We sell welding cells to small and mid-sized metalwork shops and want to build our own six-axis arc-welding robot arm for them, about 300 a year. It should be a mid-priced machine: cost matters, but not above reliability.

1. Carry 6 kg at the tool flange, with a reach of 1,400 mm from the base axis to the wrist centre. The last three axes must hold tool loads of 10, 10 and 3 N m.
2. Speeds of at least 230, 140 and 260°/s on the main axes and 260, 260 and 380°/s on the wrist axes. Travel of at least ±150° at the base, ±130° in forearm roll, ±90° in wrist bend and ±180° at the torch.
3. Repeat a position within ±0.05 mm.
4. Weigh 150 kg.
5. Stand on our floor plates: four M16 anchors on a 310 mm square, foot within 420 mm square.
6. Take our 350 A torch. Its shock sensor has a 55 mm centring recess and six M4 screws on a 66 mm circle. The torch cable is 18 mm thick with a 24 mm end fitting. It must not catch on workpieces, and must be changed without opening the wrist.
7. Reach inside frames: forearm at most 220 mm wide.
8. Carry an optional 15 kg wire feeder near the elbow, on four M6 threads, 96 by 66 mm.
9. Work two shifts a day in spatter and dust.
10. Hold still when power fails, and know its position after four weeks switched off.
11. If control fails at full speed and load, mechanical stops must catch the three main axes. Parts may be renewed afterwards.
12. Run from a separate cabinet on 220 V single phase, 3 kW.

We are a machine builder with machining centres and a few fitters. There is no money for permanent metal moulds, and we cannot make precision reducers.

## Design

**What the shoulder has to hold**

The worst static case is close to the arm stretched level with 6 kg at the flange and the feeder on the elbow. I estimate the moving masses first: lower arm 17 kg, elbow 18, forearm 15, wrist without torch 4. About J2, the shoulder axis, mass times distance is 5 + 13 + 15 + 5 + 8 for the payload + 12 for the feeder = 58 kg m, or 570 N m. With the forearm dipped about 20° from there, the centre of all that J3, the elbow axis, carries lies level with it. J3 then holds about 19 kg m, or 190 N m, and J2 about 590 N m. J1 is vertical and only accelerates: stretched out, the inertia is about 77 kg m².

A balancer or a parallel link would relieve J2, but adds joints and fills the space behind the arm. A 2 kW motor of 6.4 N m on a 129:1 reducer gives 6.4 × 129 × 0.8 = 660 N m continuously, so I leave both out.

**A chain that adds up to 1,400**

J2 sits 165 mm ahead of J1, the lower arm is 615 mm long, and the wrist centre lies 593 mm along the forearm and 180 mm off J3. That makes 165 + 615 + √(593² + 180²) = 1,400 mm. The arm is in line at 73° of J3 travel, inside its ±80°.

The lower arm stands on one side only. A forked arm would share the load between two sides, but needs a second bearing and encloses the J2 motor. The price is twist: 58 kg hanging 150 mm off the arm's plane is 85 N m. A closed, hollow section with 8 mm walls takes that at about 1 N/mm² of shear, and also hides the supply hose.

**Getting cables through the base**

A J1 motor on the axis would be simplest, but it blocks the middle. I hang a 1.5 kW motor 95 mm off centre under a deck in the drum. Its 23-tooth pinion drives a 72-tooth gear on a hollow 32.5:1 reducer, 102:1 in all. The cable sleeve has a 50 mm bore. Hose, harness, two motor leads and earth (26, 17, 9, 7 and 4 mm) fill 44% of it.

The gear pair costs accuracy. Each gear is thinned by 0.1 mm so that the pair never binds. That 0.2 mm, over a 72 mm radius and 32.5:1, becomes 0.12 mm of lost motion at full reach, or 0.19 mm with the centres 0.16 mm too wide.

**Axis by axis**

- J1: 4.8 × 102 × 0.8 = 390 N m rated, 1,150 peak. The peak reaches 259°/s in about 0.3 s. I estimate 1,360 N m of tilt in work, against 1,764 allowed on the reducer's bearings. J2's peak would bring 2,300, allowed only in an emergency stop, so the controller must limit J2 in work.
- J2: 660 N m against 590; 160°/s.
- J3: 1 kW through 81:1 gives 205 N m against 190; 296°/s.
- J4, forearm roll: 400 W, a 30:54 belt and a 50:1 strain wave reducer, rated 75 N m. It needs about 19: the 10 asked, 3 for the wrist's own weight and 6 for the forearm, whose centre I put 40 mm off the roll axis. 294°/s.
- J5, wrist bend: 150 W, a 20:30 belt and 50:1, rated 25 N m against 13; 294°/s.
- J6, torch: 150 W and 69:1 in all, rated 18 N m against 3. At 427°/s the motor turns 4,910 rpm, just under its limit of 5,000.

The lower arm is held to J2's output by nine M12 screws on a 96 mm circle. At the 1,900 N m peak each carries 1,900 / 0.048 / 9 = 4.4 kN by friction. At a coefficient of 0.15 that takes 29 of its roughly 70 kN of preload. Curved steel washers spread the heads over the aluminium, and a diamond pin guards against slip.

**A torch cable inside the arm**

Outside the forearm the cable is easy to change, but it catches on frames. Inside, it needs a clear way through J4 and J6. J4 gets a hollow reducer with a 36 mm bore, lined by a sleeve of 28 mm bore. J6 gets a steel sleeve of 25 mm bore, so the 24 mm fitting passes. Unscrew the rear coupling, free the torch, and the cable comes out backward.

A J6 motor on the flange axis would block that way. Both wrist motors therefore lie across the forearm's root. J5's belt runs under the right cover. J6's runs under the left cover to a shaft on the J5 axis, then through mitre gears and a 20:46 spur pair. Bending J5 therefore also rolls J6, and the controller must subtract that. Over both covers the forearm is 196 mm wide.

The four wrist leads do not fit beside the cable fitting. They wind round the J4 shaft like a clock spring, each in its own lane between nylon fins, at radii of 33 to 67 mm. That is at least 5.5 times their 6 mm diameter.

**Iron below, aluminium above**

At 300 a year, without permanent moulds, the links are sand castings finished on machining centres. This asks for 1.2° of draft, 2.5 mm of stock on machined faces and room for cores. Welded links would need jigs and many small brackets, where a casting brings its bosses with it. The base is grey iron; slew plate and turntable are ductile iron, because their weight loads no axis except J1's acceleration, though the 150 kg will not allow it for the turntable. Lower arm, elbow, forearm and wrist are A356 aluminium, heat treated to T6, because every kilogram there loads J2.

Flat lids and plates are laser cut, shafts turned. The lead spool and its liner are sintered in PA12, since 300 do not pay for a mould. Motors, reducers, bearings, shaft seals, belts, mitre gears, connectors and torch are bought.

**Catching a runaway**

On J1 a lug on the slew plate meets a 24 mm pin of 42CrMo4 in a polyurethane sleeve. I estimate 1,060 J at full speed, reach and load. A stop that stayed elastic would pass far more force into the iron; this pin bends, at about 35 kN, and is renewed. Its 34 mm foot stands 80 mm deep in the base. A steel block 3 mm behind the sleeve shields it from knocks and carries none of the stop load.

On J2 and J3 a steel sector under the reducer's screws runs in a groove of the arm's hub and meets an acetal block at each end. At J2's peak a block sees 1,900 / 0.0855 = 22 kN on 13 × 24 mm, about 70 N/mm². In a run-on I estimate 350 J on J2 and 170 J on J3, against 390 and 190 J that the blocks can take.

**Building and servicing it**

The J1 drive is built on its deck and lowered into the drum. Slew plate, turntable, J2 drive, arm, elbow, forearm and wrist follow outward. The wrist leads are wound on before the J4 drive enters its barrel. Harness and leads are drawn in with crimped contacts, which then click into their plugs. Belts are tensioned by sliding the motor plates. The encoder cell sits on a small lid in the rear plate.

Three jobs are awkward, and the buyer has yet to agree to them. The J1 motor comes out only through the foot, with the robot off its anchors. The J2 and J3 blocks need the arm taken off. A worn wrist lead can only be changed with the forearm off and the J4 drive out of its barrel. Without support a fitter would work under a loose load, so the service manual must call for it before each job. For the first, the robot must be bolted to a raised stand, not designed yet, with an open middle, so that it never hangs over the fitter. For the other two, a hoist carries all that lies beyond the joint before its screws are loosened.

**Check against the brief**

1. Reach: met, 1,400 mm. Payload: to be tested. By calculation every axis is above its static load, but with the feeder on, J2 has only about 12% in hand and J3 8%, and the masses are estimates, to be replaced by the model's before release.
2. Speeds and travel: met, at 259, 160, 296, 294, 294 and 427°/s; ±170°, ±150°, 105° up and 130° down, ±220°.
3. Repeatability: to be tested. ISO 9283 measures it with every approach from the same side, so J1's lost motion takes none of the 0.10 mm that ±0.05 allows. From the other side the torch stops up to 0.19 mm away through the gears alone. The cycloidal reducer may add an arcminute, or 0.4 mm at full reach, which closer gears would not cure, so trial welds must show whether 0.19 + 0.4 = 0.6 mm harms a seam in which J1 turns back; if so, J1 needs a tighter reducer.
4. Mass: missed. The estimates add up to about 170 kg, of which 115 are base, slew plate and turntable with their drives. The turntable must become aluminium. With equal walls, 20 kg less takes about 32 kg of iron replaced, so its weight and stiffness have to be worked out, and so has the hold of J2's screws and stop in the softer metal; the base must lose whatever is still over.
5. Foot: met, 370 mm square on the given anchors. The connector box overhangs it to the rear, 26 mm above the floor.
6. Torch and cable: fit and change are met, with 0.5 mm all round the end fitting in the J6 sleeve. Snagging is to be tested, since the forearm's channel is open underneath and the cable lies bare between the fork's cheeks; if it catches, both need guards. Its bend at J5, only 66 mm from the sleeve's mouth, must be worked out against its rating.
7. Forearm width: met, 196 mm.
8. Feeder: met, on the given threads and included in the loads above.
9. Two shifts in spatter: missed by the harness, the rest to be tested. Seals and covers close the gears and belts, but the J3 and J4 motors stand in the open and need covers or a suitable rating, and the 17 mm harness flexes at a 61 mm radius near the elbow, only 3.6 diameters. It must be split into seven leads of at most 8 mm, in the wrist leads' grade, which is rated for 5 diameters; the innermost of the bundle then bends at (61 − 8) / 8 = 6.6. They fill 51% of the cable sleeve instead of 44%, and cost new glands and saddles, whose room on turntable and junction box has to be checked. The reducers' life is still to be calculated.
10. Power failure: met by calculation. J2's brake holds 12 × 129 = 1,550 N m against 590 and J3's 3.8 × 81 = 308 against 190; J4 to J6 hold 117, 36 and 33 against 19, 13 and 3. The encoders draw 0.2 mA, so four weeks take 134 mAh from an AA lithium cell of about 2,400.
11. Stops: missed on J2 and J3 if the drives still push, otherwise to be tested; the energies are estimates, and the blocks on J2 and J3 have only about a tenth in hand. Drives that still push add up to 330 and 110 J over the blocks' 10°, which is too much: the blocks must grow, or the power be cut independently of the control.
12. Supply: to be tested. The motors' ratings add up to 5.2 kW, so 3 kW relies on them not working fully together. J1 alone ends a full acceleration at 1,150 × 4.5 = 5.2 kW, so the controller must limit it or the cabinet store energy.

Cost: not costed; quotes are needed before release.

**Too heavy, and wired too stiffly**

The model that follows still has the iron turntable and the single harness. Both miss the brief, and both hold up its release. So do the stops on J2 and J3, until their blocks grow or an independent power cut is settled.

design.py (build123d, millimetres) builds the pieces and their assembly, and ends with product, the parts list, where each made piece names the folder of its shop programs. Its other words: bodies: what moves as one, the first standing still; joins: how the copies of a body hold; joints: a tree, each at 0 in the pose drawn; flexible: thin and springy; couples: gears, screws, belts and cables; cables: drawn only; order: each copy with the way it comes from, and how far; show: about six seconds of the product at work; stands: false if it is held, hung or bolted down; mounted: what a wall, door or bench holds; in_place: wound, tied or threaded where it sits; carries: the load of its use; yearly: how many are made in a year; spec: the ratings, loads, sizes and flows of such a product; drives: what moves each axis; tools: tool points with their payload; unit: two parts of one bought reducer or screw; tolerances: datums, sizes and fits that matter, by piece. Part 1 of 5:

FILE: design.py
"""Six-axis hollow-wrist welding robot, 6 kg payload, 1400 mm reach.

Each link is drawn in a frame of its own: -x forward, +y to the robot's right, z up.
A casting is its form less its cores, with stock on the faces that are then machined.
"""

import math
from dataclasses import dataclass, replace
from functools import cache

from build123d import *


CUT, KEEP, APART = Mode.SUBTRACT, Mode.INTERSECT, Mode.PRIVATE
UP, DOWN, RIGHT, LEFT, BACK, FRONT = (0, 0, 1), (0, 0, -1), (0, 1, 0), (0, -1, 0), (1, 0, 0), (-1, 0, 0)
STOCK, DRAFT, PRINT = 2.5, 1.2, 25  # machining stock, draft in degrees, length of a core's print
LEAD_IN, PLAY, WIDE_PLAY, PRESS, BEARING_PRESS, BEARING_SLIDE = 0.5, 0.04, 0.16, 0.02, 0.01, 0.01
FACE_CORD, FACE_GROOVE, FACE_DEPTH = 1.5, 2, 1.15  # O-rings between bolted faces: cord, and the groove's width and depth
CORD_LEAD_IN = (3, 20)  # length and angle at the mouth of a bore that an O-ring slides into
PITCH = {3: 0.5, 4: 0.7, 5: 0.8, 6: 1.0, 8: 1.25, 10: 1.5, 12: 1.75}
CLEAR = {3: 3.4, 4: 4.5, 5: 5.5, 6: 6.6, 8: 9, 10: 11, 12: 13.5}
HEAD = {3: 5.5, 4: 7, 5: 8.5, 6: 10, 8: 13, 10: 16, 12: 18}  # ISO 4762
KEY = {3: 2.5, 4: 3, 5: 4, 6: 5, 8: 6, 10: 8, 12: 10}
KEY_RISE = {3: 1.2, 5: 2, 6: 2.5}  # how far a DIN 6885 key of that width stands out of its shaft
PORT, PORT_PITCH, PORT_THREAD = 8, 1, 10  # grease ports, M8 x 1
NOTCH, NOTCH_DEPTH = 3, 8  # notches that face a zero mark, and take a 3 mm mastering pin

# ---------------------------------------------------------------- axes and pose
J2_AHEAD, J2_HEIGHT, ARM_LENGTH, J4_OFFSET, FORE_LENGTH, FLANGE_AHEAD = 165, 468, 615, 180, 593, 131
J1_POSE, J2_POSE, J3_POSE, J4_POSE, J5_POSE, J6_POSE = 12, 40, 5, -19, -21, 78
J2_RANGE, J3_RANGE = (-42, 155), (-80, 80)

BASE = Location()
TURN = Rot(0, 0, J1_POSE)
ARM = TURN * Pos(-J2_AHEAD, 0, J2_HEIGHT) * Rot(0, J2_POSE, 0)
ELBOW = ARM * Pos(-ARM_LENGTH, 0, 0) * Rot(0, J3_POSE - 90, 0)
FORE = ELBOW * Pos(0, 0, J4_OFFSET) * Rot(J4_POSE, 0, 0)
WRIST = FORE * Pos(-FORE_LENGTH, 0, 0) * Rot(0, J5_POSE, 0)
HAND = WRIST * Rot(-J6_POSE, 0, 0)


# ---------------------------------------------------------------- sketching and feature helpers
def facing(origin, way, turn=0):
    """A place whose z points the given way."""
    return Plane(origin, x_dir=RIGHT if way[0] else BACK, z_dir=way).location * Rot(0, 0, turn)


def polar(radius, angle):
    return radius * math.cos(math.radians(angle)), radius * math.sin(math.radians(angle))


def ring(place, pcd, angles, z=0):
    return tuple(place * Pos(*polar(pcd / 2, a), z) for a in angles)


def spaced(count, first=0):
    return tuple(first + 360 * k / count for k in range(count))


def disc(u, v, radius):
    """An outline's round end, by its centre; the other entries are corners (u, v, radius)."""
    return u, v, radius, "centre"


def box_points(u0, u1, v0, v1, radius):
    return [(u0, v0, radius), (u1, v0, radius), (u1, v1, radius), (u0, v1, radius)]


def arcs_of(points, inset=0):
    """The arcs (start, middle, end) of a counter-clockwise outline; straight lines join them."""
    lines = []
    for a, b in zip(points, points[1:] + points[:1]):
        ra, rb = (p[2] if len(p) > 3 else 0 for p in (a, b))
        heading = math.atan2(b[1] - a[1], b[0] - a[0]) - math.asin((rb - ra) / math.dist(a[:2], b[:2]))
        lines.append(heading)
    arcs = []
    for k, p in enumerate(points):
        before, after = lines[k - 1], lines[k]
        turn = (after - before) % math.tau if len(p) > 3 and p[2] > 0 else (after - before + math.pi) % math.tau - math.pi
        radius, centre = math.copysign(p[2], turn), Vector(p[0], p[1])
        outward = [Vector(math.sin(before + turn * t), -math.cos(before + turn * t)) for t in (0, 0.5, 1)]
        if len(p) == 3:
            if radius - inset < 2 and turn > 0 and inset > 0:
                radius = inset + 2
            centre -= outward[1] * (radius / math.cos(turn / 2))
        arcs.append([centre + n * (radius - inset) for n in outward])
    return arcs


def outline(points, inset=0):
    """The sketch of an outline with rounded corners, drawn in by inset."""
    arcs, edges = arcs_of(points, inset), []
    for arc, following in zip(arcs, arcs[1:] + arcs[:1]):
        if (arc[0] - arc[2]).length > 1e-6:
            edges.append(Edge.make_three_point_arc(*arc))
        edges.append(Edge.make_line(arc[2], following[0]))
    return Face(Wire(edges))


def circle(d, u=0, v=0):
    return Pos(u, v) * Face(Wire.make_circle(d / 2))


def slab(sketch, height, draft=0.0, edge=0):
    """A sketch extruded along z, with draft and a rounded far edge."""
    solid = extrude(sketch, height, dir=UP, taper=draft, mode=APART).solid()
    return solid.fillet(edge, solid.faces().sort_by(Axis.Z)[-1].edges()) if edge else solid


def upright(sketch, z0, z1, draft=0.0, edge=0):
    """A plan (x, y) extruded from z0 to z1."""
    solid = slab(sketch, abs(z1 - z0), draft, edge)
    return Pos(0, 0, z0) * (solid if z1 > z0 else solid.mirror(Plane.XY))


def across(sketch, y0, y1, draft=0.0, edge=0):
    """A side view (x, z) extruded from y0 to y1."""
    solid = Plane.XZ * slab(sketch, abs(y1 - y0), draft, edge)
    return Pos(0, y0, 0) * (solid if y1 < y0 else solid.mirror(Plane.XZ))


def both_ways(sketch, left, right, draft=DRAFT, edge=0):
    """A side view drafted both ways from the parting at y = 0."""
    return across(sketch, 0, left, draft, edge) + across(sketch, 0, right, draft, edge)


def blended(body, radius, *others):
    """Solids as one, with a fillet wherever the next meets those before."""
    for other in others:
        joined = (body + other).solid()
        body = joined.fillet(radius, new_edges(body, other, combined=joined))
    return body


def along(sketch, x0, x1):
    """An end view (y, z) extruded from x0 to x1."""
    return Pos(min(x0, x1), 0, 0) * (Plane.YZ * slab(sketch, abs(x1 - x0)))


def block(x0, x1, y0, y1, z0, z1):
    return Solid.make_box(abs(x1 - x0), abs(y1 - y0), abs(z1 - z0), Plane((min(x0, x1), min(y0, y1), min(z0, z1))))


def rod(place, d, z0, z1):
    return place * Solid.make_cylinder(d / 2, abs(z1 - z0), Plane((0, 0, min(z0, z1))))


def chamfered(profile):
    """(radius, z) corners of a turned profile given as (diameter, z) or (diameter, z, chamfer)."""
    corners, out = [Vector(p[0] / 2, p[1]) for p in profile], []
    for k, (p, here) in enumerate(zip(profile, corners)):
        sides = (corners[k - 1], corners[(k + 1) % len(corners)])
        out += [here + (q - here).normalized() * p[2] for q in sides] if len(p) > 2 else [here]
    return [(round(v.X, 4), round(v.Y, 4)) for v in out]


def turned(profile, place=BASE):
    """A profile revolved about the z of place."""
    half = Face(Wire.make_polygon([(r, 0, z) for r, z in chamfered(profile)]))
    return place * revolve(half, Axis.Z, mode=APART).solid()


def tube(inside, outside, z0, z1):
    return [(inside, z0), (outside, z0), (outside, z1), (inside, z1)]


def stepped(place, *steps):
    """A round core or boss through (diameter, z) steps."""
    return turned([(0, steps[0][1]), *steps, (0, steps[-1][1])], place)


def seat(place, d, depth, above=0):
    """Bores a seat below place, with a lead-in."""
    add(stepped(place, (d, -depth), (d, -LEAD_IN), (d + 2 * LEAD_IN, 0), *([(d + 2 * LEAD_IN, above)] if above else [])), mode=CUT)


def sealed_seat(place, d, depth):
    """Bores a seat below place, with the long, flat lead-in that a radial O-ring needs."""
    length, angle = CORD_LEAD_IN
    add(stepped(place, (d, -depth), (d, -length), (d + 2 * length * math.tan(math.radians(angle)), 0)), mode=CUT)


def holes(places, d, z0, z1):
    add([rod(p, d, z0, z1) for p in places], mode=CUT)


@dataclass(frozen=True)
class Bolts:
    """A group of screws. Each place lies on the joint face, with z toward the head; grip is what the screw clamps."""

    size: int
    length: int
    grip: float
    places: tuple
    standard: str = "ISO4762"
    through: float = 0  # thickness of a wall that is tapped right through

    @property
    def depth(self):
        pitch = PITCH[self.size]
        return self.through + 2.5 * pitch if self.through else math.ceil(2 * (self.length - self.grip + 1.5 * pitch)) / 2

    @property
    def drilled(self):
        return self.depth + 2 * PITCH[self.size]

    def seen_from(self, place):
        return replace(self, places=tuple(place.inverse() * p for p in self.places))


def tap(*groups):
    for b in groups:
        core = b.size - PITCH[b.size]
        add([stepped(p, (core, -b.drilled), (core, -b.depth), (b.size, -b.depth), (b.size, 0.3)) for p in b.places], mode=CUT)


def clear(bolts, counterbore=0, height=40):
    holes(bolts.places, CLEAR[bolts.size], -0.5, bolts.grip + 0.5)
    if counterbore:
        holes(bolts.places, counterbore, bolts.grip, bolts.grip + height)


def port(place, length):
    """Drills and taps a grease port below place."""
    core = PORT - PORT_PITCH
    add(stepped(place, (core, -length), (core, -PORT_THREAD), (PORT, -PORT_THREAD), (PORT, 1)), mode=CUT)


def keyway(width, top, z0, z1):
    """Cuts a hub's keyway on +x, for a DIN 6885 key that stands out to top."""
    add(block(0, top + 0.3, -width / 2 - 0.01, width / 2 + 0.01, z0, z1), mode=CUT)


def ring_groove(place, inside):
    """Cuts the groove below a face for an O-ring of that bore."""
    add(turned(tube(inside, inside + 2 * FACE_GROOVE, -FACE_DEPTH, 0), place), mode=CUT)


def plate(sketch, thickness, *cutouts):
    """A flat piece on z = 0 with its cut-outs."""
    with BuildPart() as part:
        extrude(sketch, thickness, dir=UP)
        for cutout in cutouts:
            extrude(cutout, thickness, dir=UP, mode=CUT)
    return part.part


def screw_holes(bolts, place, d=None):
    return [circle(d or CLEAR[bolts.size], p.position.X, p.position.Y) for p in bolts.seen_from(place).places]


def slot(u, v, width, travel):
    return outline([disc(u - travel / 2, v, width / 2), disc(u + travel / 2, v, width / 2)])


def curved_slot(radius, width, start, end):
    with BuildSketch() as sketch:
        with BuildLine(mode=APART) as line:
            CenterArc((0, 0), radius, start, end - start)
        SlotArc(line.edge(), width)
    return sketch.face()


def arc_band(radius, width, start, end):
    """A part of a ring, with radial ends."""
    wedge = outline([(0, 0, 0), *((*polar(3 * radius, a), 0) for a in (start, (start + end) / 2, end))])
    return ((circle(2 * radius + width) - circle(2 * radius - width)) & wedge).face()


def lathe_part(profile):
    with BuildPart() as part:
        add(turned(profile))
    return part.part


def casting(form, cores):
    with BuildPart() as part:
        add(form)
        for core in cores:
            add(core, mode=CUT)
    return part.part


# ---------------------------------------------------------------- gears and belts
def toothed(teeth, radii, half_angle, z=0):
    """A gear's outline from its flank: radii from root to tip, and the tooth's half angle at each. A tooth points along x."""
    edges = []
    for centre in spaced(teeth):
        rising = [Vector(*polar(r, centre - half_angle(r)), z) for r in radii]
        falling = [Vector(*polar(r, centre + half_angle(r)), z) for r in radii[::-1]]
        onward = Vector(*polar(radii[0], centre + 360 / teeth - half_angle(radii[0])), z)
        edges += [Edge.make_spline(rising), Edge.make_line(rising[-1], falling[0]), Edge.make_spline(falling), Edge.make_line(falling[-1], onward)]
    return Wire(edges)


@dataclass(frozen=True)
class Gear:
    module: float
    teeth: int
    width: float
    backlash: float

    @property
    def tip(self):
        return self.module * (self.teeth + 2)

    def cut_teeth(self, z0):
        """Takes the 20 degree involute gaps out of a turned blank."""
        pitch = self.module * self.teeth / 2
        base = pitch * math.cos(math.radians(20))
        involute = lambda r: math.tan(a := math.acos(min(base / r, 1))) - a
        half = lambda r: math.degrees((math.pi * self.module / 2 - self.backlash) / (2 * pitch) + involute(pitch) - involute(r))
        radii = [pitch + self.module * k for k in (-1.25, -0.9, -0.5, 0, 0.5, 1.1)]
        gaps = Face(Wire.make_circle(pitch + 3 * self.module), [toothed(self.teeth, radii, half)])
        add(upright(gaps, z0, z0 + self.width), mode=CUT)


BELT_PITCH, BELT_CORD, BELT_BACK, GROOVE_D, GROOVE_DEPTH = 5, 0.57, 1.8, 3.2, 2.1  # HTD 5M


def pulley_tip(teeth):
    return round(teeth * BELT_PITCH / math.pi - 2 * BELT_CORD, 2)


def cut_grooves(teeth, z0, z1):
    root = pulley_tip(teeth) / 2 - GROOVE_DEPTH + GROOVE_D / 2
    groove = upright(slot(root + 0.5, 0, GROOVE_D, 1), z0, z1)
    add([Rot(0, 0, a) * groove for a in spaced(teeth)], mode=CUT)


def make_belt(teeth, other_teeth, other_centre, width):
    loop = [disc(0, 0, pulley_tip(teeth) / 2), disc(*other_centre, pulley_tip(other_teeth) / 2)]
    return plate(outline(loop, -BELT_BACK), width, outline(loop))  # the belt's teeth are left out


# ---------------------------------------------------------------- bought drive units
@dataclass(frozen=True)
class Motor:
    """An AC servo motor: flange face at z = 0, shaft toward +z, sockets toward +x."""

    frame: float
    pilot: float
    pilot_height: float
    pcd: float
    screw: int
    flange: float
    stator: float
    brake: float
    encoder: float
    encoder_size: float
    shaft: float
    shaft_length: float
    key: float  # DIN 6885
    socket: float
    end_screw: int = 0

    def bolts(self, place, length, through=0):
        return Bolts(self.screw, length, self.flange, ring(place * Rot(180, 0, 0), self.pcd, spaced(4, 45)), through=through)

    @property
    def key_top(self):
        return self.shaft / 2 + KEY_RISE[self.key]

    @property
    def power_socket(self):
        return Vector(self.frame / 2 + self.socket, 0, -self.stator + self.socket)

    @property
    def encoder_socket(self):
        return Vector(self.encoder_size / 2 + self.socket, 0, -self.stator - self.brake - self.encoder / 2)


J1_MOTOR = Motor(130, 110, 4, 145, 8, 12, 110, 26, 24, 72, 19, 32, 6, 16)
J2_MOTOR = Motor(130, 110, 4, 145, 8, 12, 125, 28, 27, 72, 22, 55, 6, 16, 6)
J3_MOTOR = Motor(80, 70, 3, 90, 6, 8, 95, 27, 30, 79, 19, 35, 6, 14, 6)
J4_MOTOR = Motor(60, 50, 3, 70, 5, 7, 84, 28, 22, 56, 14, 28, 5, 12)
WRIST_MOTOR = Motor(40, 30, 2.5, 46, 3, 5, 70, 28, 22, 38, 8, 23, 3, 8)


def motor_shell(m, z0, z1, size=None):
    """The square housing, with corners cut back for the screws."""
    half = (size or m.frame) / 2
    nook = m.pcd / 2 * math.sqrt(0.5) - HEAD[m.screw] / 2 - 0.5
    add(upright(outline(box_points(-half, half, -half, half, half * 0.45)), z0, z1))
    if half > nook + 2:
        notch = upright(outline(box_points(nook, nook + 40, nook, nook + 40, HEAD[m.screw] / 2)), z0, z1)
        add([Rot(0, 0, a) * notch for a in spaced(4)], mode=CUT)


def motor_socket(m, tip):
    add(along(outline(box_points(-m.socket * 0.7, m.socket * 0.7, tip.Z - m.socket * 0.7, tip.Z + m.socket * 0.7, 2)), tip.X - m.socket - 1, tip.X))


def make_motor_stator(m):
    with BuildPart() as part:
        motor_shell(m, -m.stator, -m.flange)
        add(upright(outline(box_points(-m.frame / 2, m.frame / 2, -m.frame / 2, m.frame / 2, m.frame / 8)), -m.flange, 0))
        add(rod(BASE, m.pcd + HEAD[m.screw] + 7, -m.stator, 0), mode=KEEP)
        add(stepped(BASE, (m.pilot - PLAY, 0), (m.pilot - PLAY, m.pilot_height, LEAD_IN)))
        motor_socket(m, m.power_socket)
        clear(m.bolts(BASE, 0))
        holes([BASE], m.shaft + 0.1, -m.stator, m.pilot_height)
        holes([BASE], m.frame * 0.55 + 1, -m.stator + 7, -m.flange - 1)
    return part.part


def make_motor_rotor(m):
    with BuildPart() as part:
        add(stepped(BASE, (m.shaft, -m.stator - m.brake - m.encoder / 2), (m.shaft, -m.stator + 8), (m.frame * 0.55, -m.stator + 8),
                    (m.frame * 0.55, -m.flange - 2), (m.shaft, -m.flange - 2), (m.shaft, m.shaft_length, LEAD_IN)))
        add(block(m.shaft / 2 - 2, m.key_top, -m.key / 2, m.key / 2, m.pilot_height + 2, m.shaft_length - 2))
        if m.end_screw:
            holes([BASE], m.end_screw, m.shaft_length - 16, m.shaft_length)
    return part.part


def make_motor_brake(m):
    with BuildPart() as part:
        motor_shell(m, -m.stator - m.brake, -m.stator)
        holes([BASE], m.shaft + 0.1, -m.stator - m.brake, -m.stator)
    return part.part


def make_motor_encoder(m):
    top = -m.stator - m.brake
    with BuildPart() as part:
        motor_shell(m, top - m.encoder, top, m.encoder_size)
        chamfer(part.faces().sort_by(Axis.Z)[0].edges(), 1)
        motor_socket(m, m.encoder_socket)
        holes([BASE], m.shaft + 0.1, top - m.encoder / 2 - 1, top)
    return part.part


@dataclass(frozen=True)
class Reducer:
    """A reducer with its own output bearing: the flange seats on z = 0, and the pilot goes down into the housing."""

    pilot: float
    pilot_depth: float
    flange: float
    flange_height: float
    nose: float
    output: float
    output_back: float
    output_face: float
    spigot: float
    input: float
    input_ends: tuple
    bore: float

    @property
    def spigot_end(self):
        return self.output_face + math.copysign(2, self.output_face)

    def main_bearing(self, play=0):
        return turned(tube(self.output - 1, self.output + 4 + 2 * play, self.flange_height / 2 - 1.5 - play, self.flange_height / 2 + 1.5 + play))

    def input_bearing(self, play=0):
        middle = sum(sorted((self.output_back, self.output_face, *self.input_ends))[1:3]) / 2
        return turned(tube(self.input - 1, self.input + 6 + 2 * play, middle - 2 - play, middle + 2 + play))

    def case_bolts(self, place, size, length, pcd, angles, through=0):
        return Bolts(size, length, self.flange_height, ring(place, pcd, angles), through=through)

    def output_bolts(self, place, size, length, grip, pcd, angles):
        return Bolts(size, length, grip, ring(place * Pos(0, 0, self.output_face) * Rot(0 if self.output_face > 0 else 180, 0, 0), pcd, angles))


J1_GEAR = Reducer(182, 14, 222, 22, 20, 160, -13, 48, 0, 88, (-20, 40), 62)
J2_GEAR = Reducer(150, 32, 189, 22, 16, 130, -31, 44, 0, 34, (-52, 20), 6.6)
J3_GEAR = Reducer(110, 24, 133, 18, 14, 94, -23, 38, 0, 30, (-56, 10), 6.6)
J4_GEAR = Reducer(122, 30, 142, 10, 0, 116, 8, -40, 84, 45, (-39, 23), 36)
J5_GEAR = Reducer(76, 12, 90, 6, 0, 70, 5, -24, 48, 40, (-15, 5), 0)
J6_GEAR = Reducer(92, 26, 110, 6, 0, 84, -25, 8, 55, 44, (-6, 1), 31)  # the flat type, 34 long, whose wave generator has no bearings of its own
CORD, CORD_DEPTH, CORD_BELOW, CORD_STRETCH, LIP_WALL, LIP_WIDTH = 2.5, 2, 7, 1.018, 5, 7
DOWEL_LENGTH, DOWEL_IN = 30, 14  # the dowels in the J2 and J3 outputs, and how far they enter


def make_reducer_case(r, *groups):
    top = r.flange_height + r.nose
    with BuildPart() as part:
        add(turned([(r.output + 1, -r.pilot_depth), (r.pilot - PLAY, -r.pilot_depth, LEAD_IN), (r.pilot - PLAY, 0), (r.flange, 0, 0.3),
                    (r.flange, r.flange_height, LEAD_IN), *([(r.pilot, r.flange_height), (r.pilot, top, LEAD_IN)] if r.nose else []), (r.output + 1, top)]))
        add(r.main_bearing(0.05), mode=CUT)
        if r.nose:
            add(turned(tube(r.pilot - 2 * CORD_DEPTH, r.pilot, -CORD_BELOW - 1.7, -CORD_BELOW + 1.7)), mode=CUT)
            holes([BASE], r.output + 2 * LIP_WALL, top - LIP_WIDTH, top)
        for bolts in groups:
            clear(bolts)
    return part.part


def make_reducer_output(r, bolts, dowel=None):
    with BuildPart() as part:
        add(turned([(r.input + 1, r.output_back), (r.output, r.output_back), (r.output, r.output_face, LEAD_IN),
                    *([(r.spigot - PLAY, r.output_face), (r.spigot - PLAY, r.spigot_end, LEAD_IN), (r.input + 1, r.spigot_end)] if r.spigot else [(r.input + 1, r.output_face)])]))
        add(r.main_bearing())
        add(r.input_bearing(0.05), mode=CUT)
        holes(bolts.places, bolts.size, -bolts.depth, 0)
        if dowel:
            holes([dowel], bolts.size + 0.02, -DOWEL_IN - 2, 0)
    return part.part


def make_reducer_input(r, bolts=None, motor=None, motor_face=0):
    """The input gear or wave generator: with tapped holes for a wheel, or keyed for a motor's shaft."""
    with BuildPart() as part:
        add([turned(tube(r.bore, r.input, *r.input_ends)), r.input_bearing()])
        if bolts:
            holes(bolts.places, bolts.size, -bolts.depth, 0)
        if motor:
            holes([BASE], motor.shaft + PLAY, r.input_ends[0], motor_face + motor.shaft_length)
            keyway(motor.key, motor.key_top, r.input_ends[0], motor_face + motor.shaft_length)
    return part.part


def make_lip_seal(inside, outside, width):
    """As sold: its lip is under the shaft's size, and its rubber jacket over the bore's."""
    lip, jacket = inside - 0.6, outside + 0.35
    return lathe_part([(lip, 1), (inside + 2, 1), (inside + 2, 0), (jacket, 0, 0.5), (jacket, width), (inside + 2, width), (inside + 2, 3), (lip, 3)])


def make_reducer_seal(r):
    return make_lip_seal(r.output, r.output + 2 * LIP_WALL, LIP_WIDTH)


def make_o_ring(r):
    with BuildPart() as part:
        Torus((r.pilot - 2 * CORD_DEPTH + CORD) / 2, CORD / 2)
    return part.part


def make_face_ring(inside):
    with BuildPart() as part:
        Torus((inside + FACE_CORD) / 2, FACE_CORD / 2)
    return part.part


B6818, B6806, B6706, B6800, B6901 = (90, 115, 13), (30, 42, 7), (30, 37, 4), (10, 19, 5), (12, 24, 6)  # bore, outside, width


def make_inner_ring(bearing):
    d, outside, width = bearing
    land = d + 0.32 * (outside - d)
    return lathe_part([(d, 0, 0.3), (land, 0), (land, width), (d, width, 0.3)])


def make_outer_ring(bearing):
    d, outside, width = bearing
    gap = d + 0.32 * (outside - d) + 0.4
    return lathe_part([(gap, 0), (outside, 0, 0.3), (outside, width, 0.3), (gap, width)])


@cache
def make_screw(standard, size, length):
    with BuildPart() as part:
        shank = [(size - 0.24 * size, -length), (size, -length + 0.12 * size), (size, 0)]
        if standard == "ISO4762":
            top, key, head = size, KEY[size], [(HEAD[size], 0), (HEAD[size], size, size / 10)]
        elif standard == "ISO7380":
            top, key, head = 0.55 * size, 0.63 * size, [(1.9 * size, 0), (1.9 * size, 0.08 * size), (1.73 * size, 0.22 * size), (0.8 * size, 0.55 * size)]
        else:
            top, key, head = 0, size / 2, []
        add(stepped(BASE, *shank, *head))
        with BuildSketch(Plane.XY.offset(top)):
            RegularPolygon(key / 2, 6, major_radius=False)
        extrude(amount=-0.55 * (top or size), mode=CUT)
    return part.part


def make_dowel(d, length):
    return lathe_part([(0, 0), (d, 0, d / 10), (d, length, d / 10), (0, length)])  # ISO 2338, ISO 8734


def make_diamond_pin(d):
    """Its free end is relieved toward x, so that it bears only the torque and leaves the centring to the pilot."""
    diamond = outline([(s * x * d, s * y * d, 0) for s in (1, -1) for x, y in ((0.1, -0.6), (0.4, 0), (0.1, 0.6))])
    with BuildPart() as part:
        add(make_dowel(d, DOWEL_LENGTH))
        add(upright(circle(2 * d) - (diamond & circle(d - PLAY / 2)), 0, DOWEL_IN), mode=CUT)
    return part.part


KEEPER_WASHER, LARGE_WASHER, DECK_WASHER, SEALING_WASHER = (3.2, 9, 0.8), (4.3, 12, 1), (10.5, 20, 2), (6.2, 10, 1)  # ISO 7093, ISO 7093, ISO 7089, DIN 7603


def make_washer(inside, outside, thickness):
    return lathe_part(tube(inside, outside, 0, thickness))


def make_fill_plug():
    return make_screw("DIN906", PORT, 8)


def hexagon(flats, z0, z1):
    with BuildSketch() as sketch:
        RegularPolygon(flats / 2, 6, major_radius=False)
    return upright(sketch.face(), z0, z1)


def make_gland(thread, bore, flats, height, length):
    """A cable gland, its thread toward -z."""
    with BuildPart() as part:
        add(hexagon(flats, 0, 5))
        add(stepped(BASE, (thread, -length), (thread, 0), (flats - 3, 0), (flats - 3, height * 0.45), (flats - 6, height * 0.5), (flats - 6, height * 0.75), (bore + 3, height)))
        holes([BASE], bore, -length, height)
    return part.part


HOSE_D, TORCH_CABLE, HARNESS_D, POWER_LEAD, ENCODER_LEAD, WRIST_LEAD, GREASE_LINE = 26, 18, 17, 7, 6, 6, 6
HOSE_GLAND, HARNESS_GLAND = (36, HOSE_D + 0.4, 48, 28, 11), (32, HARNESS_D + 0.4, 36, 24, 9)  # M36 x 1.5, M32 x 1.5
MARK_SHEET, SMALL_MARK = 0.8, (22, 14)


def make_zero_mark():
    with BuildPart() as part:
        add(plate(outline(box_points(-SMALL_MARK[0] / 2, SMALL_MARK[0] / 2, -SMALL_MARK[1] / 2, SMALL_MARK[1] / 2, 1)), MARK_SHEET))
        add(block(-0.1, 0.1, -5, 5, MARK_SHEET - 0.3, 1), mode=CUT)
    return part.part


def make_curved_mark(radius, length, height):
    """A rolled plate about z, its zero line on +x."""
    angle = math.degrees(length / radius)
    with BuildPart() as part:
        add(Rot(0, 0, -angle / 2) * revolve(Plane.XZ * outline(box_points(radius, radius + MARK_SHEET, -height / 2, height / 2, 0)), Axis.Z, angle, mode=APART))
        add(block(radius + MARK_SHEET - 0.3, radius + 2, -0.1, 0.1, -height / 2 + 2, height / 2 - 2), mode=CUT)
    return part.part


# ================================================================ base and J1
FOOT, FOOT_TOP, FOOT_CORNER, PAD, PAD_HEIGHT = 370, 26, 14, 72, 5
ANCHOR_PITCH, ANCHOR_D, DOWEL_D, DOWEL_AT = 310, 18, 8, (102, 168)  # M16 anchors and dowel holes
DRUM_D, DRUM_TOP_D, DRUM_BORE, DRUM_TOP = 364, 355, 341, 268
BOX_END, BOX_HALF, BOX_TOP, BOX_WALL = 340, 151, 210, 5
BOX_PLAN = [(120, -112, 8), (220, -BOX_HALF, 30), (BOX_END + 4, -BOX_HALF, 8), (BOX_END + 4, BOX_HALF, 8), (220, BOX_HALF, 30), (120, 112, 8)]
BOX_MOUTH, GASKET_PLAN, GASKET, GASKET_DEPTH = box_points(-124, 124, -65, 65, 4), box_points(-131, 131, -72, 72, 8), 6, 4
FOOT_HOLE, LEDGE_SCALLOPS = 284, ring(BASE, 260, [a * s for a in (36, 72, 108) for s in (1, -1)])  # the ledge is cut back between the deck's screws
MOTOR_HATCH = box_points(-165, -60, -70, 70, 20)  # the J1 motor comes out through the foot
LEDGE, LEDGE_BORE, DECK_D, DECK_TOP = 194, 280, 330, 214
STOP_SEAT, STOP_SEAT_PLAN = 225, box_points(171, 246, -32, 32, 6)
STOP_BOSS, STOP_BOSS_PLAN = 138, box_points(171, 228, -32, 32, 8)  # inside the box, round the stop pin's hole
RIM_NOTCH_AT = Pos(-(DRUM_TOP_D + DRUM_BORE) / 4, 0, DRUM_TOP)  # under the J1 mark and the slew plate's pin hole at zero
ANCHORS = [Pos(a * ANCHOR_PITCH / 2, b * ANCHOR_PITCH / 2) for a in (1, -1) for b in (1, -1)]
FOOT_DOWELS = [Pos(a * DOWEL_AT[0], b * DOWEL_AT[1]) for a in (1, -1) for b in (1, -1)]

BOTTOM_AT = facing((0, 0, PAD_HEIGHT), DOWN)
DECK_AT = Pos(0, 0, DECK_TOP)
# Finish-hobbed from quenched and tempered bar, with no heat after it; their 0.2 of backlash lasts to 0.27 of centre error, and fits and deck add up to 0.16.
J1_PINION, J1_WHEEL = Gear(2, 23, 14, 0.1), Gear(2, 72, 12, 0.1)
J1_CENTRES, J1_MOTOR_FACE, J1_GEAR_FLOOR = J1_WHEEL.module * (J1_PINION.teeth + J1_WHEEL.teeth) / 2, -48, -31
J1_MOTOR_AT = DECK_AT * Pos(-J1_CENTRES, 0, J1_MOTOR_FACE)
J1_WHEEL_AT = DECK_AT * Pos(0, 0, -30) * Rot(0, 0, 180 / J1_WHEEL.teeth)
# The J1 stop: a tough pin in a buffer sleeve. A run-on at full speed, reach and load brings 1,060 J; the pin takes it by bending 33 degrees at 35 kN, and is then renewed.
# Its foot is thicker than its shank and stands deep in the base, so that the iron round it sees less than half its strength.
STOP_AT, BUFFER_AT = Pos(230, 0, STOP_SEAT), Pos(197, 0, STOP_SEAT)
STOP_PIN_D, STOP_PIN_HEIGHT, STOP_SOCKET, STOP_PIN_DEPTH, STOP_PIN_COVE, BUFFER = 24, 63, 34, 80, 4, (34, 60)
STOP_PIN_FOOT = STOP_SOCKET - PLAY
STOP_PIN = [(0, -STOP_PIN_DEPTH), (STOP_PIN_FOOT, -STOP_PIN_DEPTH, 1.5), (STOP_PIN_FOOT, -STOP_PIN_COVE), (STOP_PIN_D, -STOP_PIN_COVE), (STOP_PIN_D, STOP_PIN_HEIGHT, 1), (0, STOP_PIN_HEIGHT)]
PANEL_AT = facing((BOX_END, 0, 118), BACK)
PANEL, PANEL_PLAN = 5, box_points(-144, 144, -86, 86, 6)
PANEL_FACE = PANEL_AT * Pos(0, 0, PANEL)
NAME_AT = facing((0, BOX_HALF, FOOT_TOP), RIGHT) * Rot(DRAFT, 0, 0) * Pos(290, -64)

BOTTOM_SCREWS = Bolts(4, 10, 2, ring(BOTTOM_AT, FOOT_HOLE + 16, spaced(4, 45)) + tuple(BOTTOM_AT * Pos(-172, v) for v in (-45, 45)), "ISO7380")
DECK_SCREWS = Bolts(10, 40, DECK_TOP - LEDGE + DECK_WASHER[2], ring(Pos(0, 0, LEDGE), 304, [a * s for a in (18, 54, 90, 126) for s in (1, -1)]), through=19)
J1_CASE_SCREWS = J1_GEAR.case_bolts(DECK_AT, 10, 45, 202, spaced(8, 22.5))
J1_MOTOR_SCREWS = J1_MOTOR.bolts(J1_MOTOR_AT, 22)
J1_INLET_AT, J1_INLET = DECK_AT * facing((62, 0, J1_MOTOR_FACE), DOWN), J1_GEAR_FLOOR - J1_MOTOR_FACE + STOCK + 0.5
J1_WHEEL_SCREWS = Bolts(5, 12, 4.5, ring(J1_WHEEL_AT * facing((0, 0, 10), DOWN), 75, spaced(6)))
STOP_SCREWS = Bolts(8, 35, 21, (STOP_AT * Pos(0, -11), STOP_AT * Pos(0, 11)))
PANEL_SCREWS = Bolts(5, 12, PANEL, tuple(PANEL_AT * Pos(u, v) for u in (-137, -46, 46, 137) for v in (-79, 79)))
NAME_SCREWS = Bolts(3, 6, 1, tuple(NAME_AT * Pos(u, v) for u in (-36, 36) for v in (-27, 27)), "ISO7380", through=BOX_WALL + 1)


@cache
def base_form():
    half, free = FOOT / 2, FOOT / 2 - PAD
    with BuildPart() as part:
        add(upright(outline(box_points(-half, half, -half, half, FOOT_CORNER)), FOOT_TOP, -STOCK, DRAFT))
        relief = upright(outline(box_points(-200, 200, -free, free, 5)), -STOCK, PAD_HEIGHT, 10)
        add([relief, Rot(0, 0, 90) * relief], mode=CUT)
        box = upright(outline(BOX_PLAN), FOOT_TOP, BOX_TOP, DRAFT, 6)  # it stands on the parting, level with the foot
        add(blended(stepped(BASE, (DRUM_D, FOOT_TOP), (DRUM_TOP_D, DRUM_TOP + STOCK)), 5, box))
        add(stepped(BASE, (DRUM_D + 4.5, FOOT_TOP), (DRUM_D + 1.5, FOOT_TOP + 1), (DRUM_D - 1, FOOT_TOP + 5)))
        add(upright(outline(STOP_SEAT_PLAN), BOX_TOP - 2, STOP_SEAT + STOCK, DRAFT))
    return part.part


@cache
def base_cores():
    with BuildPart() as part:
        add(upright(outline(BOX_PLAN, BOX_WALL), FOOT_TOP + BOX_WALL, BOX_TOP - BOX_WALL, DRAFT, 4))
        add([rod(BASE, DRUM_D - 2, 0, DRUM_TOP), block(BOX_END - 12, 400, -200, 200, 0, DRUM_TOP)], mode=CUT)
        add(along(outline(box_points(-80, 80, 40, 150, 20)), 120, 200))
        add([PANEL_AT * upright(outline(BOX_MOUTH), -40, 1), PANEL_AT * upright(outline(GASKET_PLAN, -0.5), -GASKET_DEPTH, 1)])
        add(upright(outline(MOTOR_HATCH), -30, FOOT_TOP - 2))
        add(block(BOX_END, BOX_END + 35, -BOX_HALF - 5, BOX_HALF + 5, FOOT_TOP - 5, BOX_TOP + 5))
        add(stepped(BASE, (FOOT_HOLE, -30), (FOOT_HOLE, 16), (DRUM_BORE - 6, 16), (DRUM_BORE + 9, 26), (DRUM_BORE + 4, 164), (DRUM_BORE - 10, 174), (LEDGE_BORE, 178), (LEDGE_BORE, LEDGE + STOCK),
                    (DECK_D - 2 * STOCK, LEDGE + STOCK), (DECK_D - 2 * STOCK, LEDGE + 7), (DRUM_BORE, LEDGE + 13), (DRUM_BORE, DRUM_TOP + 35)))
        add(rod(BASE, DRUM_BORE - 1, 150, LEDGE + 20) & block(-200, -60, -100, 100, 0, 300))  # room for the motor
        add([rod(p, 60, 170, LEDGE + 5) for p in LEDGE_SCALLOPS])
        add(upright(outline(STOP_BOSS_PLAN), BOX_TOP, STOP_BOSS, DRAFT), mode=CUT)
    return [part.part]


def make_base():
    with BuildPart() as part:
        add(casting(base_form(), base_cores()))
        add(block(-200, 400, -200, 200, 0, DRUM_TOP), mode=KEEP)
        add(upright(outline(STOP_SEAT_PLAN, -10), STOP_SEAT, DRUM_TOP) - rod(BASE, DRUM_TOP_D + 3, 0, 300), mode=CUT)
        holes([BASE], DECK_D, LEDGE, DRUM_TOP)
        holes(ANCHORS, ANCHOR_D, 0, FOOT_TOP)
        holes(FOOT_DOWELS, DOWEL_D, 0, FOOT_TOP)
        holes([BUFFER_AT], STOP_SOCKET, -STOP_PIN_DEPTH, 0)
        add(RIM_NOTCH_AT * block(-6, 6, -NOTCH / 2, NOTCH / 2, -NOTCH, 0), mode=CUT)
        tap(BOTTOM_SCREWS, DECK_SCREWS, STOP_SCREWS, PANEL_SCREWS, NAME_SCREWS)
    return part.part


def make_bottom_plate():
    with BuildSketch() as shape:
        add([circle(FOOT_HOLE + 28), outline(MOTOR_HATCH, -13)])
        fillet(shape.vertices().filter_by(lambda v: abs(2 * math.hypot(v.X, v.Y) - FOOT_HOLE - 28) < 0.01 and v.X < 0), 10)
    return plate(shape.face(), BOTTOM_SCREWS.grip, *screw_holes(BOTTOM_SCREWS, BOTTOM_AT))


def make_name_plate():
    return plate(outline(box_points(-42, 42, -33, 33, 2)), NAME_SCREWS.grip, *screw_holes(NAME_SCREWS, NAME_AT))


STOP_SIZE = (26, 44, 55)


def make_stop_block():
    with BuildPart() as part:
        with BuildSketch():
            RectangleRounded(*STOP_SIZE[:2], 3)
        extrude(amount=STOP_SIZE[2])
        clear(STOP_SCREWS.seen_from(STOP_AT), 14)
    return part.part


def make_stop_pin():
    with BuildPart() as part:
        add(turned(STOP_PIN))
        fillet(part.edges().filter_by(GeomType.CIRCLE).filter_by_position(Axis.Z, -STOP_PIN_COVE, 0).sort_by(SortBy.RADIUS)[0], STOP_PIN_COVE)
    return part.part


def make_buffer():
    return lathe_part([(STOP_PIN_D - 0.4, 0), (BUFFER[0], 0), (*BUFFER, 1), (STOP_PIN_D - 0.4, BUFFER[1])])


POWER_AT, SIGNAL_AT, WELD_AT = PANEL_FACE * Pos(-106, 5), PANEL_FACE * Pos(-40, -25), PANEL_FACE * Pos(18, -25)
POWER_CUTOUT, POWER_HOLES = box_points(-17.5, 17.5, -56, 56, 3), (32, 130)  # for a size 24B bulkhead housing
SIGNAL_CUTOUT, WELD_CUTOUT = 30, 36
NIPPLE_AT, NIPPLE_THREAD = PANEL_FACE * Pos(18, 45), (10, 1)  # M10 x 1
HATCH_AT, HATCH, HATCH_PLAN, HATCH_LID, HATCH_GASKET, HATCH_GAP = PANEL_FACE * Pos(88, 0), box_points(-32, 32, -47, 47, 2), box_points(-40, 40, -59, 59, 5), 4, 1.5, 1.2
BATTERY_LID_AT = HATCH_AT * Pos(0, 0, HATCH_GAP)
BOARD_AT, BOARD_SIZE, BOARD_THICKNESS, STANDOFF = BATTERY_LID_AT * facing((0, 0, 0), DOWN, 90), (90, 60), 1.6, 12
BOARD_HOLES, BOARD_LEADS = [(u, v) for u in (-40, 40) for v in (-25, 25)], [(-30, 0), (-30, 15)]
HOLDER_PEGS = [(25.25, -20), (-21.25, -8)]  # of the AA cell's holder
POWER_SCREWS = Bolts(4, 8, 4, tuple(POWER_AT * Pos(u * POWER_HOLES[0] / 2, v * POWER_HOLES[1] / 2) for u in (-1, 1) for v in (-1, 1)), through=PANEL)
SOCKET_SCREWS = Bolts(4, 8, 4, ring(SIGNAL_AT, 48, spaced(4, 45)) + ring(WELD_AT, 54, spaced(4, 45)), through=PANEL)
HATCH_SCREWS = Bolts(4, 10, HATCH_GAP + HATCH_LID, tuple(HATCH_AT * Pos(u, v) for u in (-30, 30) for v in (-53, 53)), through=PANEL)
STANDOFF_STUDS = Bolts(3, 4, 0, tuple(BOARD_AT * Pos(*p) for p in BOARD_HOLES), through=HATCH_LID)
BOARD_SCREWS = Bolts(3, 6, BOARD_THICKNESS, tuple(p * Pos(0, 0, STANDOFF) for p in STANDOFF_STUDS.places))
EARTH_SCREW = Bolts(5, 6, 1, (PANEL_AT * facing((-62, 52, 0), DOWN, 180),), through=PANEL)
# a split frame on two pillars grips all that twists in J1, so that no twist reaches a contact
PILLAR, CLAMP, CLAMP_PLAN = 90, 14, box_points(-121, 38, -44, -5, 4)
CLAMP_AT = PANEL_AT * Pos(0, 0, -PILLAR - CLAMP)
CLAMP_WAYS = {"hose": (18, -25, HOSE_D), "harness": (-106, -25, HARNESS_D), "signals": (-48, -32, 10), "J2 power": (-82, -25, 9), "J2 encoder": (-38, -16, 7), "earth": (-72, -12, 4)}
PILLAR_STUDS = Bolts(5, 5, 0, tuple(PANEL_AT * facing((u, -32, 0), DOWN) for u in (-68, -13)), through=PANEL)
CLAMP_SCREWS = Bolts(5, 25, CLAMP, tuple(p * Pos(0, 0, PILLAR) for p in PILLAR_STUDS.places))


def make_panel_gasket():
    return plate(outline(GASKET_PLAN), GASKET, outline(BOX_MOUTH))


def make_connector_plate():
    power, signal, weld, hatch, nipple = (Pos((PANEL_FACE.inverse() * p).position) for p in (POWER_AT, SIGNAL_AT, WELD_AT, HATCH_AT, NIPPLE_AT))
    with BuildPart() as part:
        add(plate(outline(PANEL_PLAN), PANEL, power * outline(POWER_CUTOUT), signal * circle(SIGNAL_CUTOUT), weld * circle(WELD_CUTOUT), hatch * outline(HATCH),
                  nipple * circle(NIPPLE_THREAD[0]), *screw_holes(PANEL_SCREWS, PANEL_AT)))
        tap(*(b.seen_from(PANEL_AT) for b in (POWER_SCREWS, SOCKET_SCREWS, HATCH_SCREWS, EARTH_SCREW, PILLAR_STUDS)))
    return part.part

def make_battery_lid():
    with BuildPart() as part:
        add(plate(outline(HATCH_PLAN), HATCH_LID, *screw_holes(HATCH_SCREWS, HATCH_AT)))
        tap(STANDOFF_STUDS.seen_from(BATTERY_LID_AT))
    return part.part


def make_battery_gasket():
    return plate(outline(HATCH_PLAN), HATCH_GASKET, outline(HATCH), *screw_holes(HATCH_SCREWS, HATCH_AT))


def make_power_connector():
    """A heavy-duty bulkhead connector with its hood."""
    with BuildPart() as part:
        add(upright(outline(box_points(-22, 22, -70, 70, 4)), 0, POWER_SCREWS.grip))
        add(upright(outline(box_points(-22, 22, -60, 60, 5)), POWER_SCREWS.grip, 68, edge=4))
        add(upright(outline(box_points(-10, 10, -67, 67, 3)), POWER_SCREWS.grip, 56))
        add(upright(outline(POWER_CUTOUT, 1), -22, 0))
        add(stepped(Pos(0, 28), (30, 68), (30, 80, 3)))
        clear(POWER_SCREWS.seen_from(POWER_AT))
    return part.part


def make_round_socket(cutout):
    half = cutout * 0.75
    with BuildPart() as part:
        add(upright(outline(box_points(-half, half, -half, half, 4)), 0, SOCKET_SCREWS.grip))
        add(stepped(BASE, (cutout - 1, -22), (cutout - 1, 0), (cutout + 2, 0), (cutout + 2, 24, 1)))
        holes([BASE], cutout - 6, 10, 24)
        holes(ring(BASE, cutout + 18, spaced(4, 45)), CLEAR[4], 0, SOCKET_SCREWS.grip)
    return part.part


def make_earth_lug():
    with BuildPart() as part:
        add(plate(outline([disc(0, 0, 5), disc(-14, 0, 3)]), EARTH_SCREW.grip, circle(5.3)))
        add(rod(facing((0, 0, 3), FRONT), 5.6, 9, 17))
    return part.part


def make_standoff(studs, height):
    with BuildPart() as part:
        add([hexagon(HEAD[studs.size], 0, height), rod(BASE, studs.size, -studs.length, 0)])
        holes([BASE], studs.size, height - 2.5 * studs.size, height)
    return part.part


def make_cable_clamp():
    return plate(outline(CLAMP_PLAN), CLAMP, *(circle(d, u, v) for u, v, d in CLAMP_WAYS.values()), *screw_holes(CLAMP_SCREWS, CLAMP_AT))


def make_grease_nipple():
    """A cone nipple, DIN 71412, on a union for the line; its thread toward -z."""
    with BuildPart() as part:
        add([hexagon(14, 0, 5), stepped(BASE, (9, -20, 0.5), (9, -PANEL), (10, -PANEL), (10, 5), (5, 7), (5, 10), (6.5, 11), (4, 15))])
        holes([BASE], GREASE_LINE, -20, -10)
    return part.part


ELBOW_OUTLET = Vector(15, 0, 11)


def make_grease_elbow():
    """A swivel elbow, its thread toward -z and its outlet toward +x."""
    outlet = facing(ELBOW_OUTLET, BACK)
    with BuildPart() as part:
        add([hexagon(11, 0, 4), stepped(BASE, (PORT, -7, 0.5), (PORT, 0), (10, 0), (10, 16.5, 1)), rod(outlet, 9, -ELBOW_OUTLET.X, 0)])
        holes([outlet], GREASE_LINE, -ELBOW_OUTLET.X, 0)
        holes([BASE], 4, -7, ELBOW_OUTLET.Z)
    return part.part


def make_battery_board():
    length, width = BOARD_SIZE
    return plate(outline(box_points(-length / 2, length / 2, -width / 2, width / 2, 0)), BOARD_THICKNESS, *(circle(3.2, *p) for p in BOARD_HOLES), *(circle(2.6, *p) for p in HOLDER_PEGS))


# the deck that carries the J1 motor and reducer
DECK_RIM, DECK_BODY, GEAR_ROOM, PINION_ROOM, TUBE_HOLE, TUBE_SEAL = LEDGE - DECK_TOP, 236, 156, 56, 62, (60, 75, 8)
DECK_BOSS = [(-80, 68, 5), (-151, 66, 10), (-163, 22, 20), (-163, -22, 20), (-151, -66, 10), (-80, -68, 5)]
J1_SEAT_AT = J1_MOTOR_AT * Rot(180, 0, 0)
DECK_TRACK = (157, 38, 138)  # radius, width and half angle of the seat under the rim
DECK_TOOLING = ring(BASE, 256, (22, 118, -22, -118))  # sunk holes by which it is screwed to the mill's fixture


@cache
def deck_form():
    parting = DECK_RIM - STOCK
    with BuildPart() as part:
        add(stepped(BASE, (DECK_BODY - 4, J1_MOTOR_FACE - STOCK), (DECK_BODY, parting), (DECK_D + 4.5, parting), (DECK_D + 3.5, STOCK)))
        add(upright(outline(DECK_BOSS), parting, J1_MOTOR_FACE - STOCK, DRAFT))
        add([stepped(p, (17, -7), (19, STOCK)) for p in DECK_TOOLING], mode=CUT)
    return part.part


def deck_cores():
    rough = 2 * STOCK
    return [stepped(BASE, (TUBE_HOLE - rough, -80), (TUBE_HOLE - rough, J1_GEAR_FLOOR + STOCK), (GEAR_ROOM - rough, J1_GEAR_FLOOR + STOCK), (GEAR_ROOM - rough, -15 + STOCK),
                    (J1_GEAR.pilot - rough, -15 + STOCK), (J1_GEAR.pilot - rough, 30))]


def make_deck():
    radius, width, angle = DECK_TRACK
    motor = DECK_AT.inverse() * J1_SEAT_AT
    with BuildPart() as part:
        add(casting(deck_form(), deck_cores()))
        add(rod(BASE, DECK_D - WIDE_PLAY, J1_MOTOR_FACE, 0), mode=KEEP)
        add(upright(curved_slot(radius, width, -angle, angle), DECK_RIM, DECK_RIM - 5), mode=CUT)
        sealed_seat(BASE, J1_GEAR.pilot + 2 * PLAY, 15)
        holes([BASE], GEAR_ROOM, J1_GEAR_FLOOR, 0)
        seat(Pos(0, 0, J1_GEAR_FLOOR), TUBE_SEAL[1], TUBE_SEAL[2])
        holes([BASE], TUBE_HOLE, J1_MOTOR_FACE, 0)
        holes([motor], J1_MOTOR.pilot, -5, 0)
        ring_groove(motor, J1_MOTOR.pilot)
        holes([motor], PINION_ROOM, -34, 0)
        holes(DECK_SCREWS.seen_from(DECK_AT).places, CLEAR[10], -5, 25)
        holes(DECK_TOOLING, CLEAR[6], DECK_RIM - STOCK, 0)
        port(DECK_AT.inverse() * J1_INLET_AT, J1_INLET)
        tap(*(b.seen_from(DECK_AT) for b in (J1_CASE_SCREWS, J1_MOTOR_SCREWS)))
    return part.part


CENTRE_GEAR = [(J1_GEAR.bore, 0, LEAD_IN), (J1_WHEEL.tip, 0), (J1_WHEEL.tip, J1_WHEEL.width), (J1_GEAR.input + PLAY, J1_WHEEL.width, LEAD_IN),
               (J1_GEAR.input + PLAY, 10), (J1_GEAR.bore, 10)]
PINION_HUB, PINION_AT = 11, J1_MOTOR_AT * Pos(0, 0, 6)
PINION = [(J1_MOTOR.shaft + 0.02, 0, LEAD_IN), (36, 0, LEAD_IN), (36, PINION_HUB), (J1_PINION.tip, PINION_HUB),
          (J1_PINION.tip, PINION_HUB + J1_PINION.width), (J1_MOTOR.shaft + 0.02, PINION_HUB + J1_PINION.width, LEAD_IN)]


def set_screw(size, length, radius, tip, z):
    """A radial set screw on +x, from the surface at radius to its tip."""
    return Bolts(size, length, tip - radius, (facing((radius, 0, z), BACK),), "ISO4026", through=radius - tip)


PINION_SET = set_screw(5, 5, 18, J1_MOTOR.key_top, 6)


def make_centre_gear():
    with BuildPart() as part:
        add(turned(CENTRE_GEAR))
        J1_WHEEL.cut_teeth(0)
        clear(J1_WHEEL_SCREWS.seen_from(J1_WHEEL_AT), 9.5)
    return part.part


def make_j1_pinion():
    with BuildPart() as part:
        add(turned(PINION))
        J1_PINION.cut_teeth(PINION_HUB)
        keyway(J1_MOTOR.key, J1_MOTOR.key_top, 0, 30)
        tap(PINION_SET)
    return part.part


# ================================================================ slew plate and turntable
SLEW_Z, SLEW_D, SLEW_SEAT, SLEW_TOP = DECK_TOP + J1_GEAR.output_face, 350, 12, 24
SLEW_SKIRT, SLEW_UNDER = 330, 8  # outside its skirt the underside is faced, and runs 2 over the drum's faced rim
SLEW_PARTING = SLEW_UNDER - STOCK
SLEW_AT, TABLE_Z, TABLE_D = Pos(0, 0, SLEW_Z), SLEW_Z + SLEW_SEAT, 320
SLEW_LUG = [(-204, -13, 4), (-186, -13, 10), (-165, -25, 2), (-165, 25, 2), (-186, 13, 10), (-204, 13, 4)]
SLEW_HUB, SLEW_RING, SLEW_WEB = 176, 256, (-3, 9)
SLEW_PIN_AT = Pos(RIM_NOTCH_AT.position.X, 0, SLEW_UNDER)
SLEW_DRAINS = ring(BASE, 216, spaced(4, 45))
J1_OUTPUT_SCREWS = J1_GEAR.output_bolts(DECK_AT, 10, 30, SLEW_SEAT, 128, spaced(9))
TUBE_AT = Pos(0, 0, TABLE_Z)
TUBE_FLANGE, SLEEVE_FLANGE, SLEW_O_RING, SLEW_DISH = 4, 63, 108, (104, 2)
J1_VENT = Bolts(6, 12, SEALING_WASHER[2], ring(TUBE_AT, 96, (-60,)), through=SLEW_SEAT - SLEW_DISH[1])
TUBE_SCREWS = Bolts(4, 10, TUBE_FLANGE + LARGE_WASHER[2], ring(TUBE_AT, 72, spaced(4, 45)))
TABLE_ANGLES, TABLE_PCD, SPOT_D, SPOT_RADIUS, SPOT_HEIGHT = (56, 124, -56, -90, -124), 290, 80, 172, 8
TABLE_SEAT, TABLE_WASHER = 14, (13, 24, 2.5)  # ISO 7089
TABLE_TOP, TABLE_EDGE = 293, 0.6  # the top at the parting; the rim is cast with a bevel, of which this much is left when the pilot is milled
TABLE_SCREWS = Bolts(12, 35, TABLE_SEAT + TABLE_WASHER[2], ring(TUBE_AT, TABLE_PCD, TABLE_ANGLES), through=18)
CABLE_TUBE = [(54, -104, 1), (TUBE_SEAL[0] - PLAY, -104, 1), (TUBE_SEAL[0] - PLAY, 0), (84, 0), (84, TUBE_FLANGE, LEAD_IN), (SLEEVE_FLANGE + 0.3, TUBE_FLANGE),
              (SLEEVE_FLANGE + 0.3, 2), (54, 2, LEAD_IN)]
CABLE_SLEEVE = [(50, -106, 1), (54 - WIDE_PLAY, -106, LEAD_IN), (54 - WIDE_PLAY, 2), (SLEEVE_FLANGE, 2), (SLEEVE_FLANGE, TUBE_FLANGE), (50, TUBE_FLANGE, 1.5)]


@cache
def slew_form():
    top, (below, above) = SLEW_SEAT + STOCK, SLEW_WEB
    with BuildPart() as part:
        add(turned([(56, SLEW_PARTING), (58, below), (SLEW_RING - 10, below), (SLEW_RING + 6, -6), (SLEW_SKIRT - 3, -6), (SLEW_SKIRT - 1, SLEW_PARTING), (SLEW_D, SLEW_PARTING),
                    (SLEW_D - 1, SLEW_TOP, 1.5), (TABLE_D - 4, SLEW_TOP), (TABLE_D - 6, top), (SLEW_RING + 4, top), (SLEW_RING - 16, above, 3), (SLEW_HUB + 16, above, 3), (SLEW_HUB - 8, top), (57, top)]))
        add(upright(outline(SLEW_LUG), SLEW_PARTING, SLEW_TOP - 1, DRAFT))
    return part.part


def make_slew_plate():
    with BuildPart() as part:
        add(slew_form())
        add(turned(tube(SLEW_SKIRT, SLEW_D + 80, SLEW_PARTING - 1, SLEW_UNDER)), mode=CUT)
        seat(Pos(0, 0, SLEW_TOP), TABLE_D, SLEW_TOP - SLEW_SEAT)
        seat(facing((0, 0, -3), DOWN), J1_GEAR.output + PLAY, 3)
        holes([BASE], TUBE_SEAL[0], -1, SLEW_SEAT)
        ring_groove(Pos(0, 0, SLEW_SEAT), TUBE_SEAL[0])
        ring_groove(facing((0, 0, 0), DOWN), SLEW_O_RING)
        holes([BASE], SLEW_DISH[0], 0, SLEW_DISH[1])
        holes(SLEW_DRAINS, 8, SLEW_WEB[0], SLEW_SEAT)
        holes([SLEW_PIN_AT], NOTCH, 0, SLEW_TOP)
        clear(J1_OUTPUT_SCREWS.seen_from(SLEW_AT))
        tap(*(b.seen_from(SLEW_AT) for b in (TUBE_SCREWS, TABLE_SCREWS, J1_VENT)))
    return part.part


def make_cable_tube():
    with BuildPart() as part:
        add(turned(CABLE_TUBE))
        clear(TUBE_SCREWS.seen_from(TUBE_AT))
    return part.part


def make_cable_sleeve():
    return lathe_part(CABLE_SLEEVE)


STOP_BEYOND, WING, WING_PLAY, WING_CORNER = 2, 4, 0.1, 10  # of the J2 and J3 stops: degrees past the axis's range, and the wing's thickness, play and corners


@dataclass(frozen=True)
class Stop:
    """A steel sector under some of a reducer's twelve case screws, keyed to the housing by a flat wing. It runs in a groove of the arm's hub, and meets a buffer at each end."""

    gear: Reducer
    pcd: float
    size: int
    length: int
    count: int
    width: float
    height: float
    angle: float
    spread: float  # from its middle to each end
    wing_turn: float
    wing_width: float
    wing_reach: float

    @property
    def screw_angles(self):
        return spaced(12, -15 * (self.count - 1))

    def bolts(self, place):
        return Bolts(self.size, self.length, self.gear.flange_height + self.height - self.size, ring(place, self.pcd, [self.angle + a for a in self.screw_angles[:self.count]]))

    def case_bolts(self, place, length):
        return self.gear.case_bolts(place, self.size, length, self.pcd, [self.angle + a for a in self.screw_angles[self.count:]])

    @property
    def seat(self):
        return Pos(0, 0, self.gear.flange_height) * Rot(0, 0, self.angle)

    @property
    def wing_at(self):
        return self.seat * Rot(0, 0, self.wing_turn)

    @property
    def head_seats(self):
        return [Rot(0, 0, a) * Pos(self.pcd / 2, 0, self.height - self.size) for a in self.screw_angles[:self.count]]

    @property
    def pocket(self):
        """The outline of the wing's pocket in the housing, flared at its mouth."""
        half, end = (self.wing_width + WING_PLAY) / 2, self.wing_reach + 0.5
        mouth = math.sqrt((self.gear.flange / 2 + 5) ** 2 - half ** 2)
        side = [(mouth - 24, half + 8, 8), (mouth, half, 0), (end, half, 8)]
        return [(u, -v, r) for u, v, r in side] + side[::-1]

    def sketch(self):
        return arc_band(self.pcd / 2, self.width, -self.spread, self.spread)

    def footprint(self):
        half, rim = self.wing_width / 2, (self.pcd + self.width) / 2
        with BuildSketch() as shape:
            add(Rot(0, 0, self.wing_turn) * outline(box_points(0, self.wing_reach, -half, half, WING_CORNER)) - circle(self.pcd))
            add(self.sketch())
            roots = [Vector(math.sqrt(rim ** 2 - half ** 2), v).rotate(Axis.Z, self.wing_turn) for v in (-half, half)]
            fillet([shape.vertices().sort_by_distance(root)[0] for root in roots], WING_CORNER)
        return shape.face()


J2_STOP = Stop(J2_GEAR, pcd=171, size=8, length=65, count=3, width=16, height=38, angle=45, spread=43, wing_turn=15, wing_width=64, wing_reach=124)
J3_STOP = Stop(J3_GEAR, pcd=122, size=5, length=55, count=4, width=10, height=31, angle=225, spread=57, wing_turn=0, wing_width=40, wing_reach=92)


def make_stop_sector(stop):
    with BuildPart() as part:
        extrude(stop.footprint(), WING, dir=UP)
        extrude(stop.sketch(), stop.height, dir=UP)
        clear(stop.bolts(BASE).seen_from(stop.seat))
        add([p * block(-stop.width, stop.width, -stop.width / 2, stop.width / 2, 0, stop.size) for p in stop.head_seats], mode=CUT)
    return part.part


def wing_pocket(place, stop):
    add(place * stop.wing_at * upright(outline(stop.pocket), 0, WING + 1), mode=CUT)


NECK_R, NECK_LEFT, NECK_RIGHT, NECK_BACK, NECK_WALL, HOOD_Z = 151, -98, 83, 152, 7, 378
NECK_REAR = [(NECK_BACK - 12, NECK_LEFT, 36), (NECK_BACK, 0, 40), (NECK_BACK - 7, NECK_RIGHT, 30)]
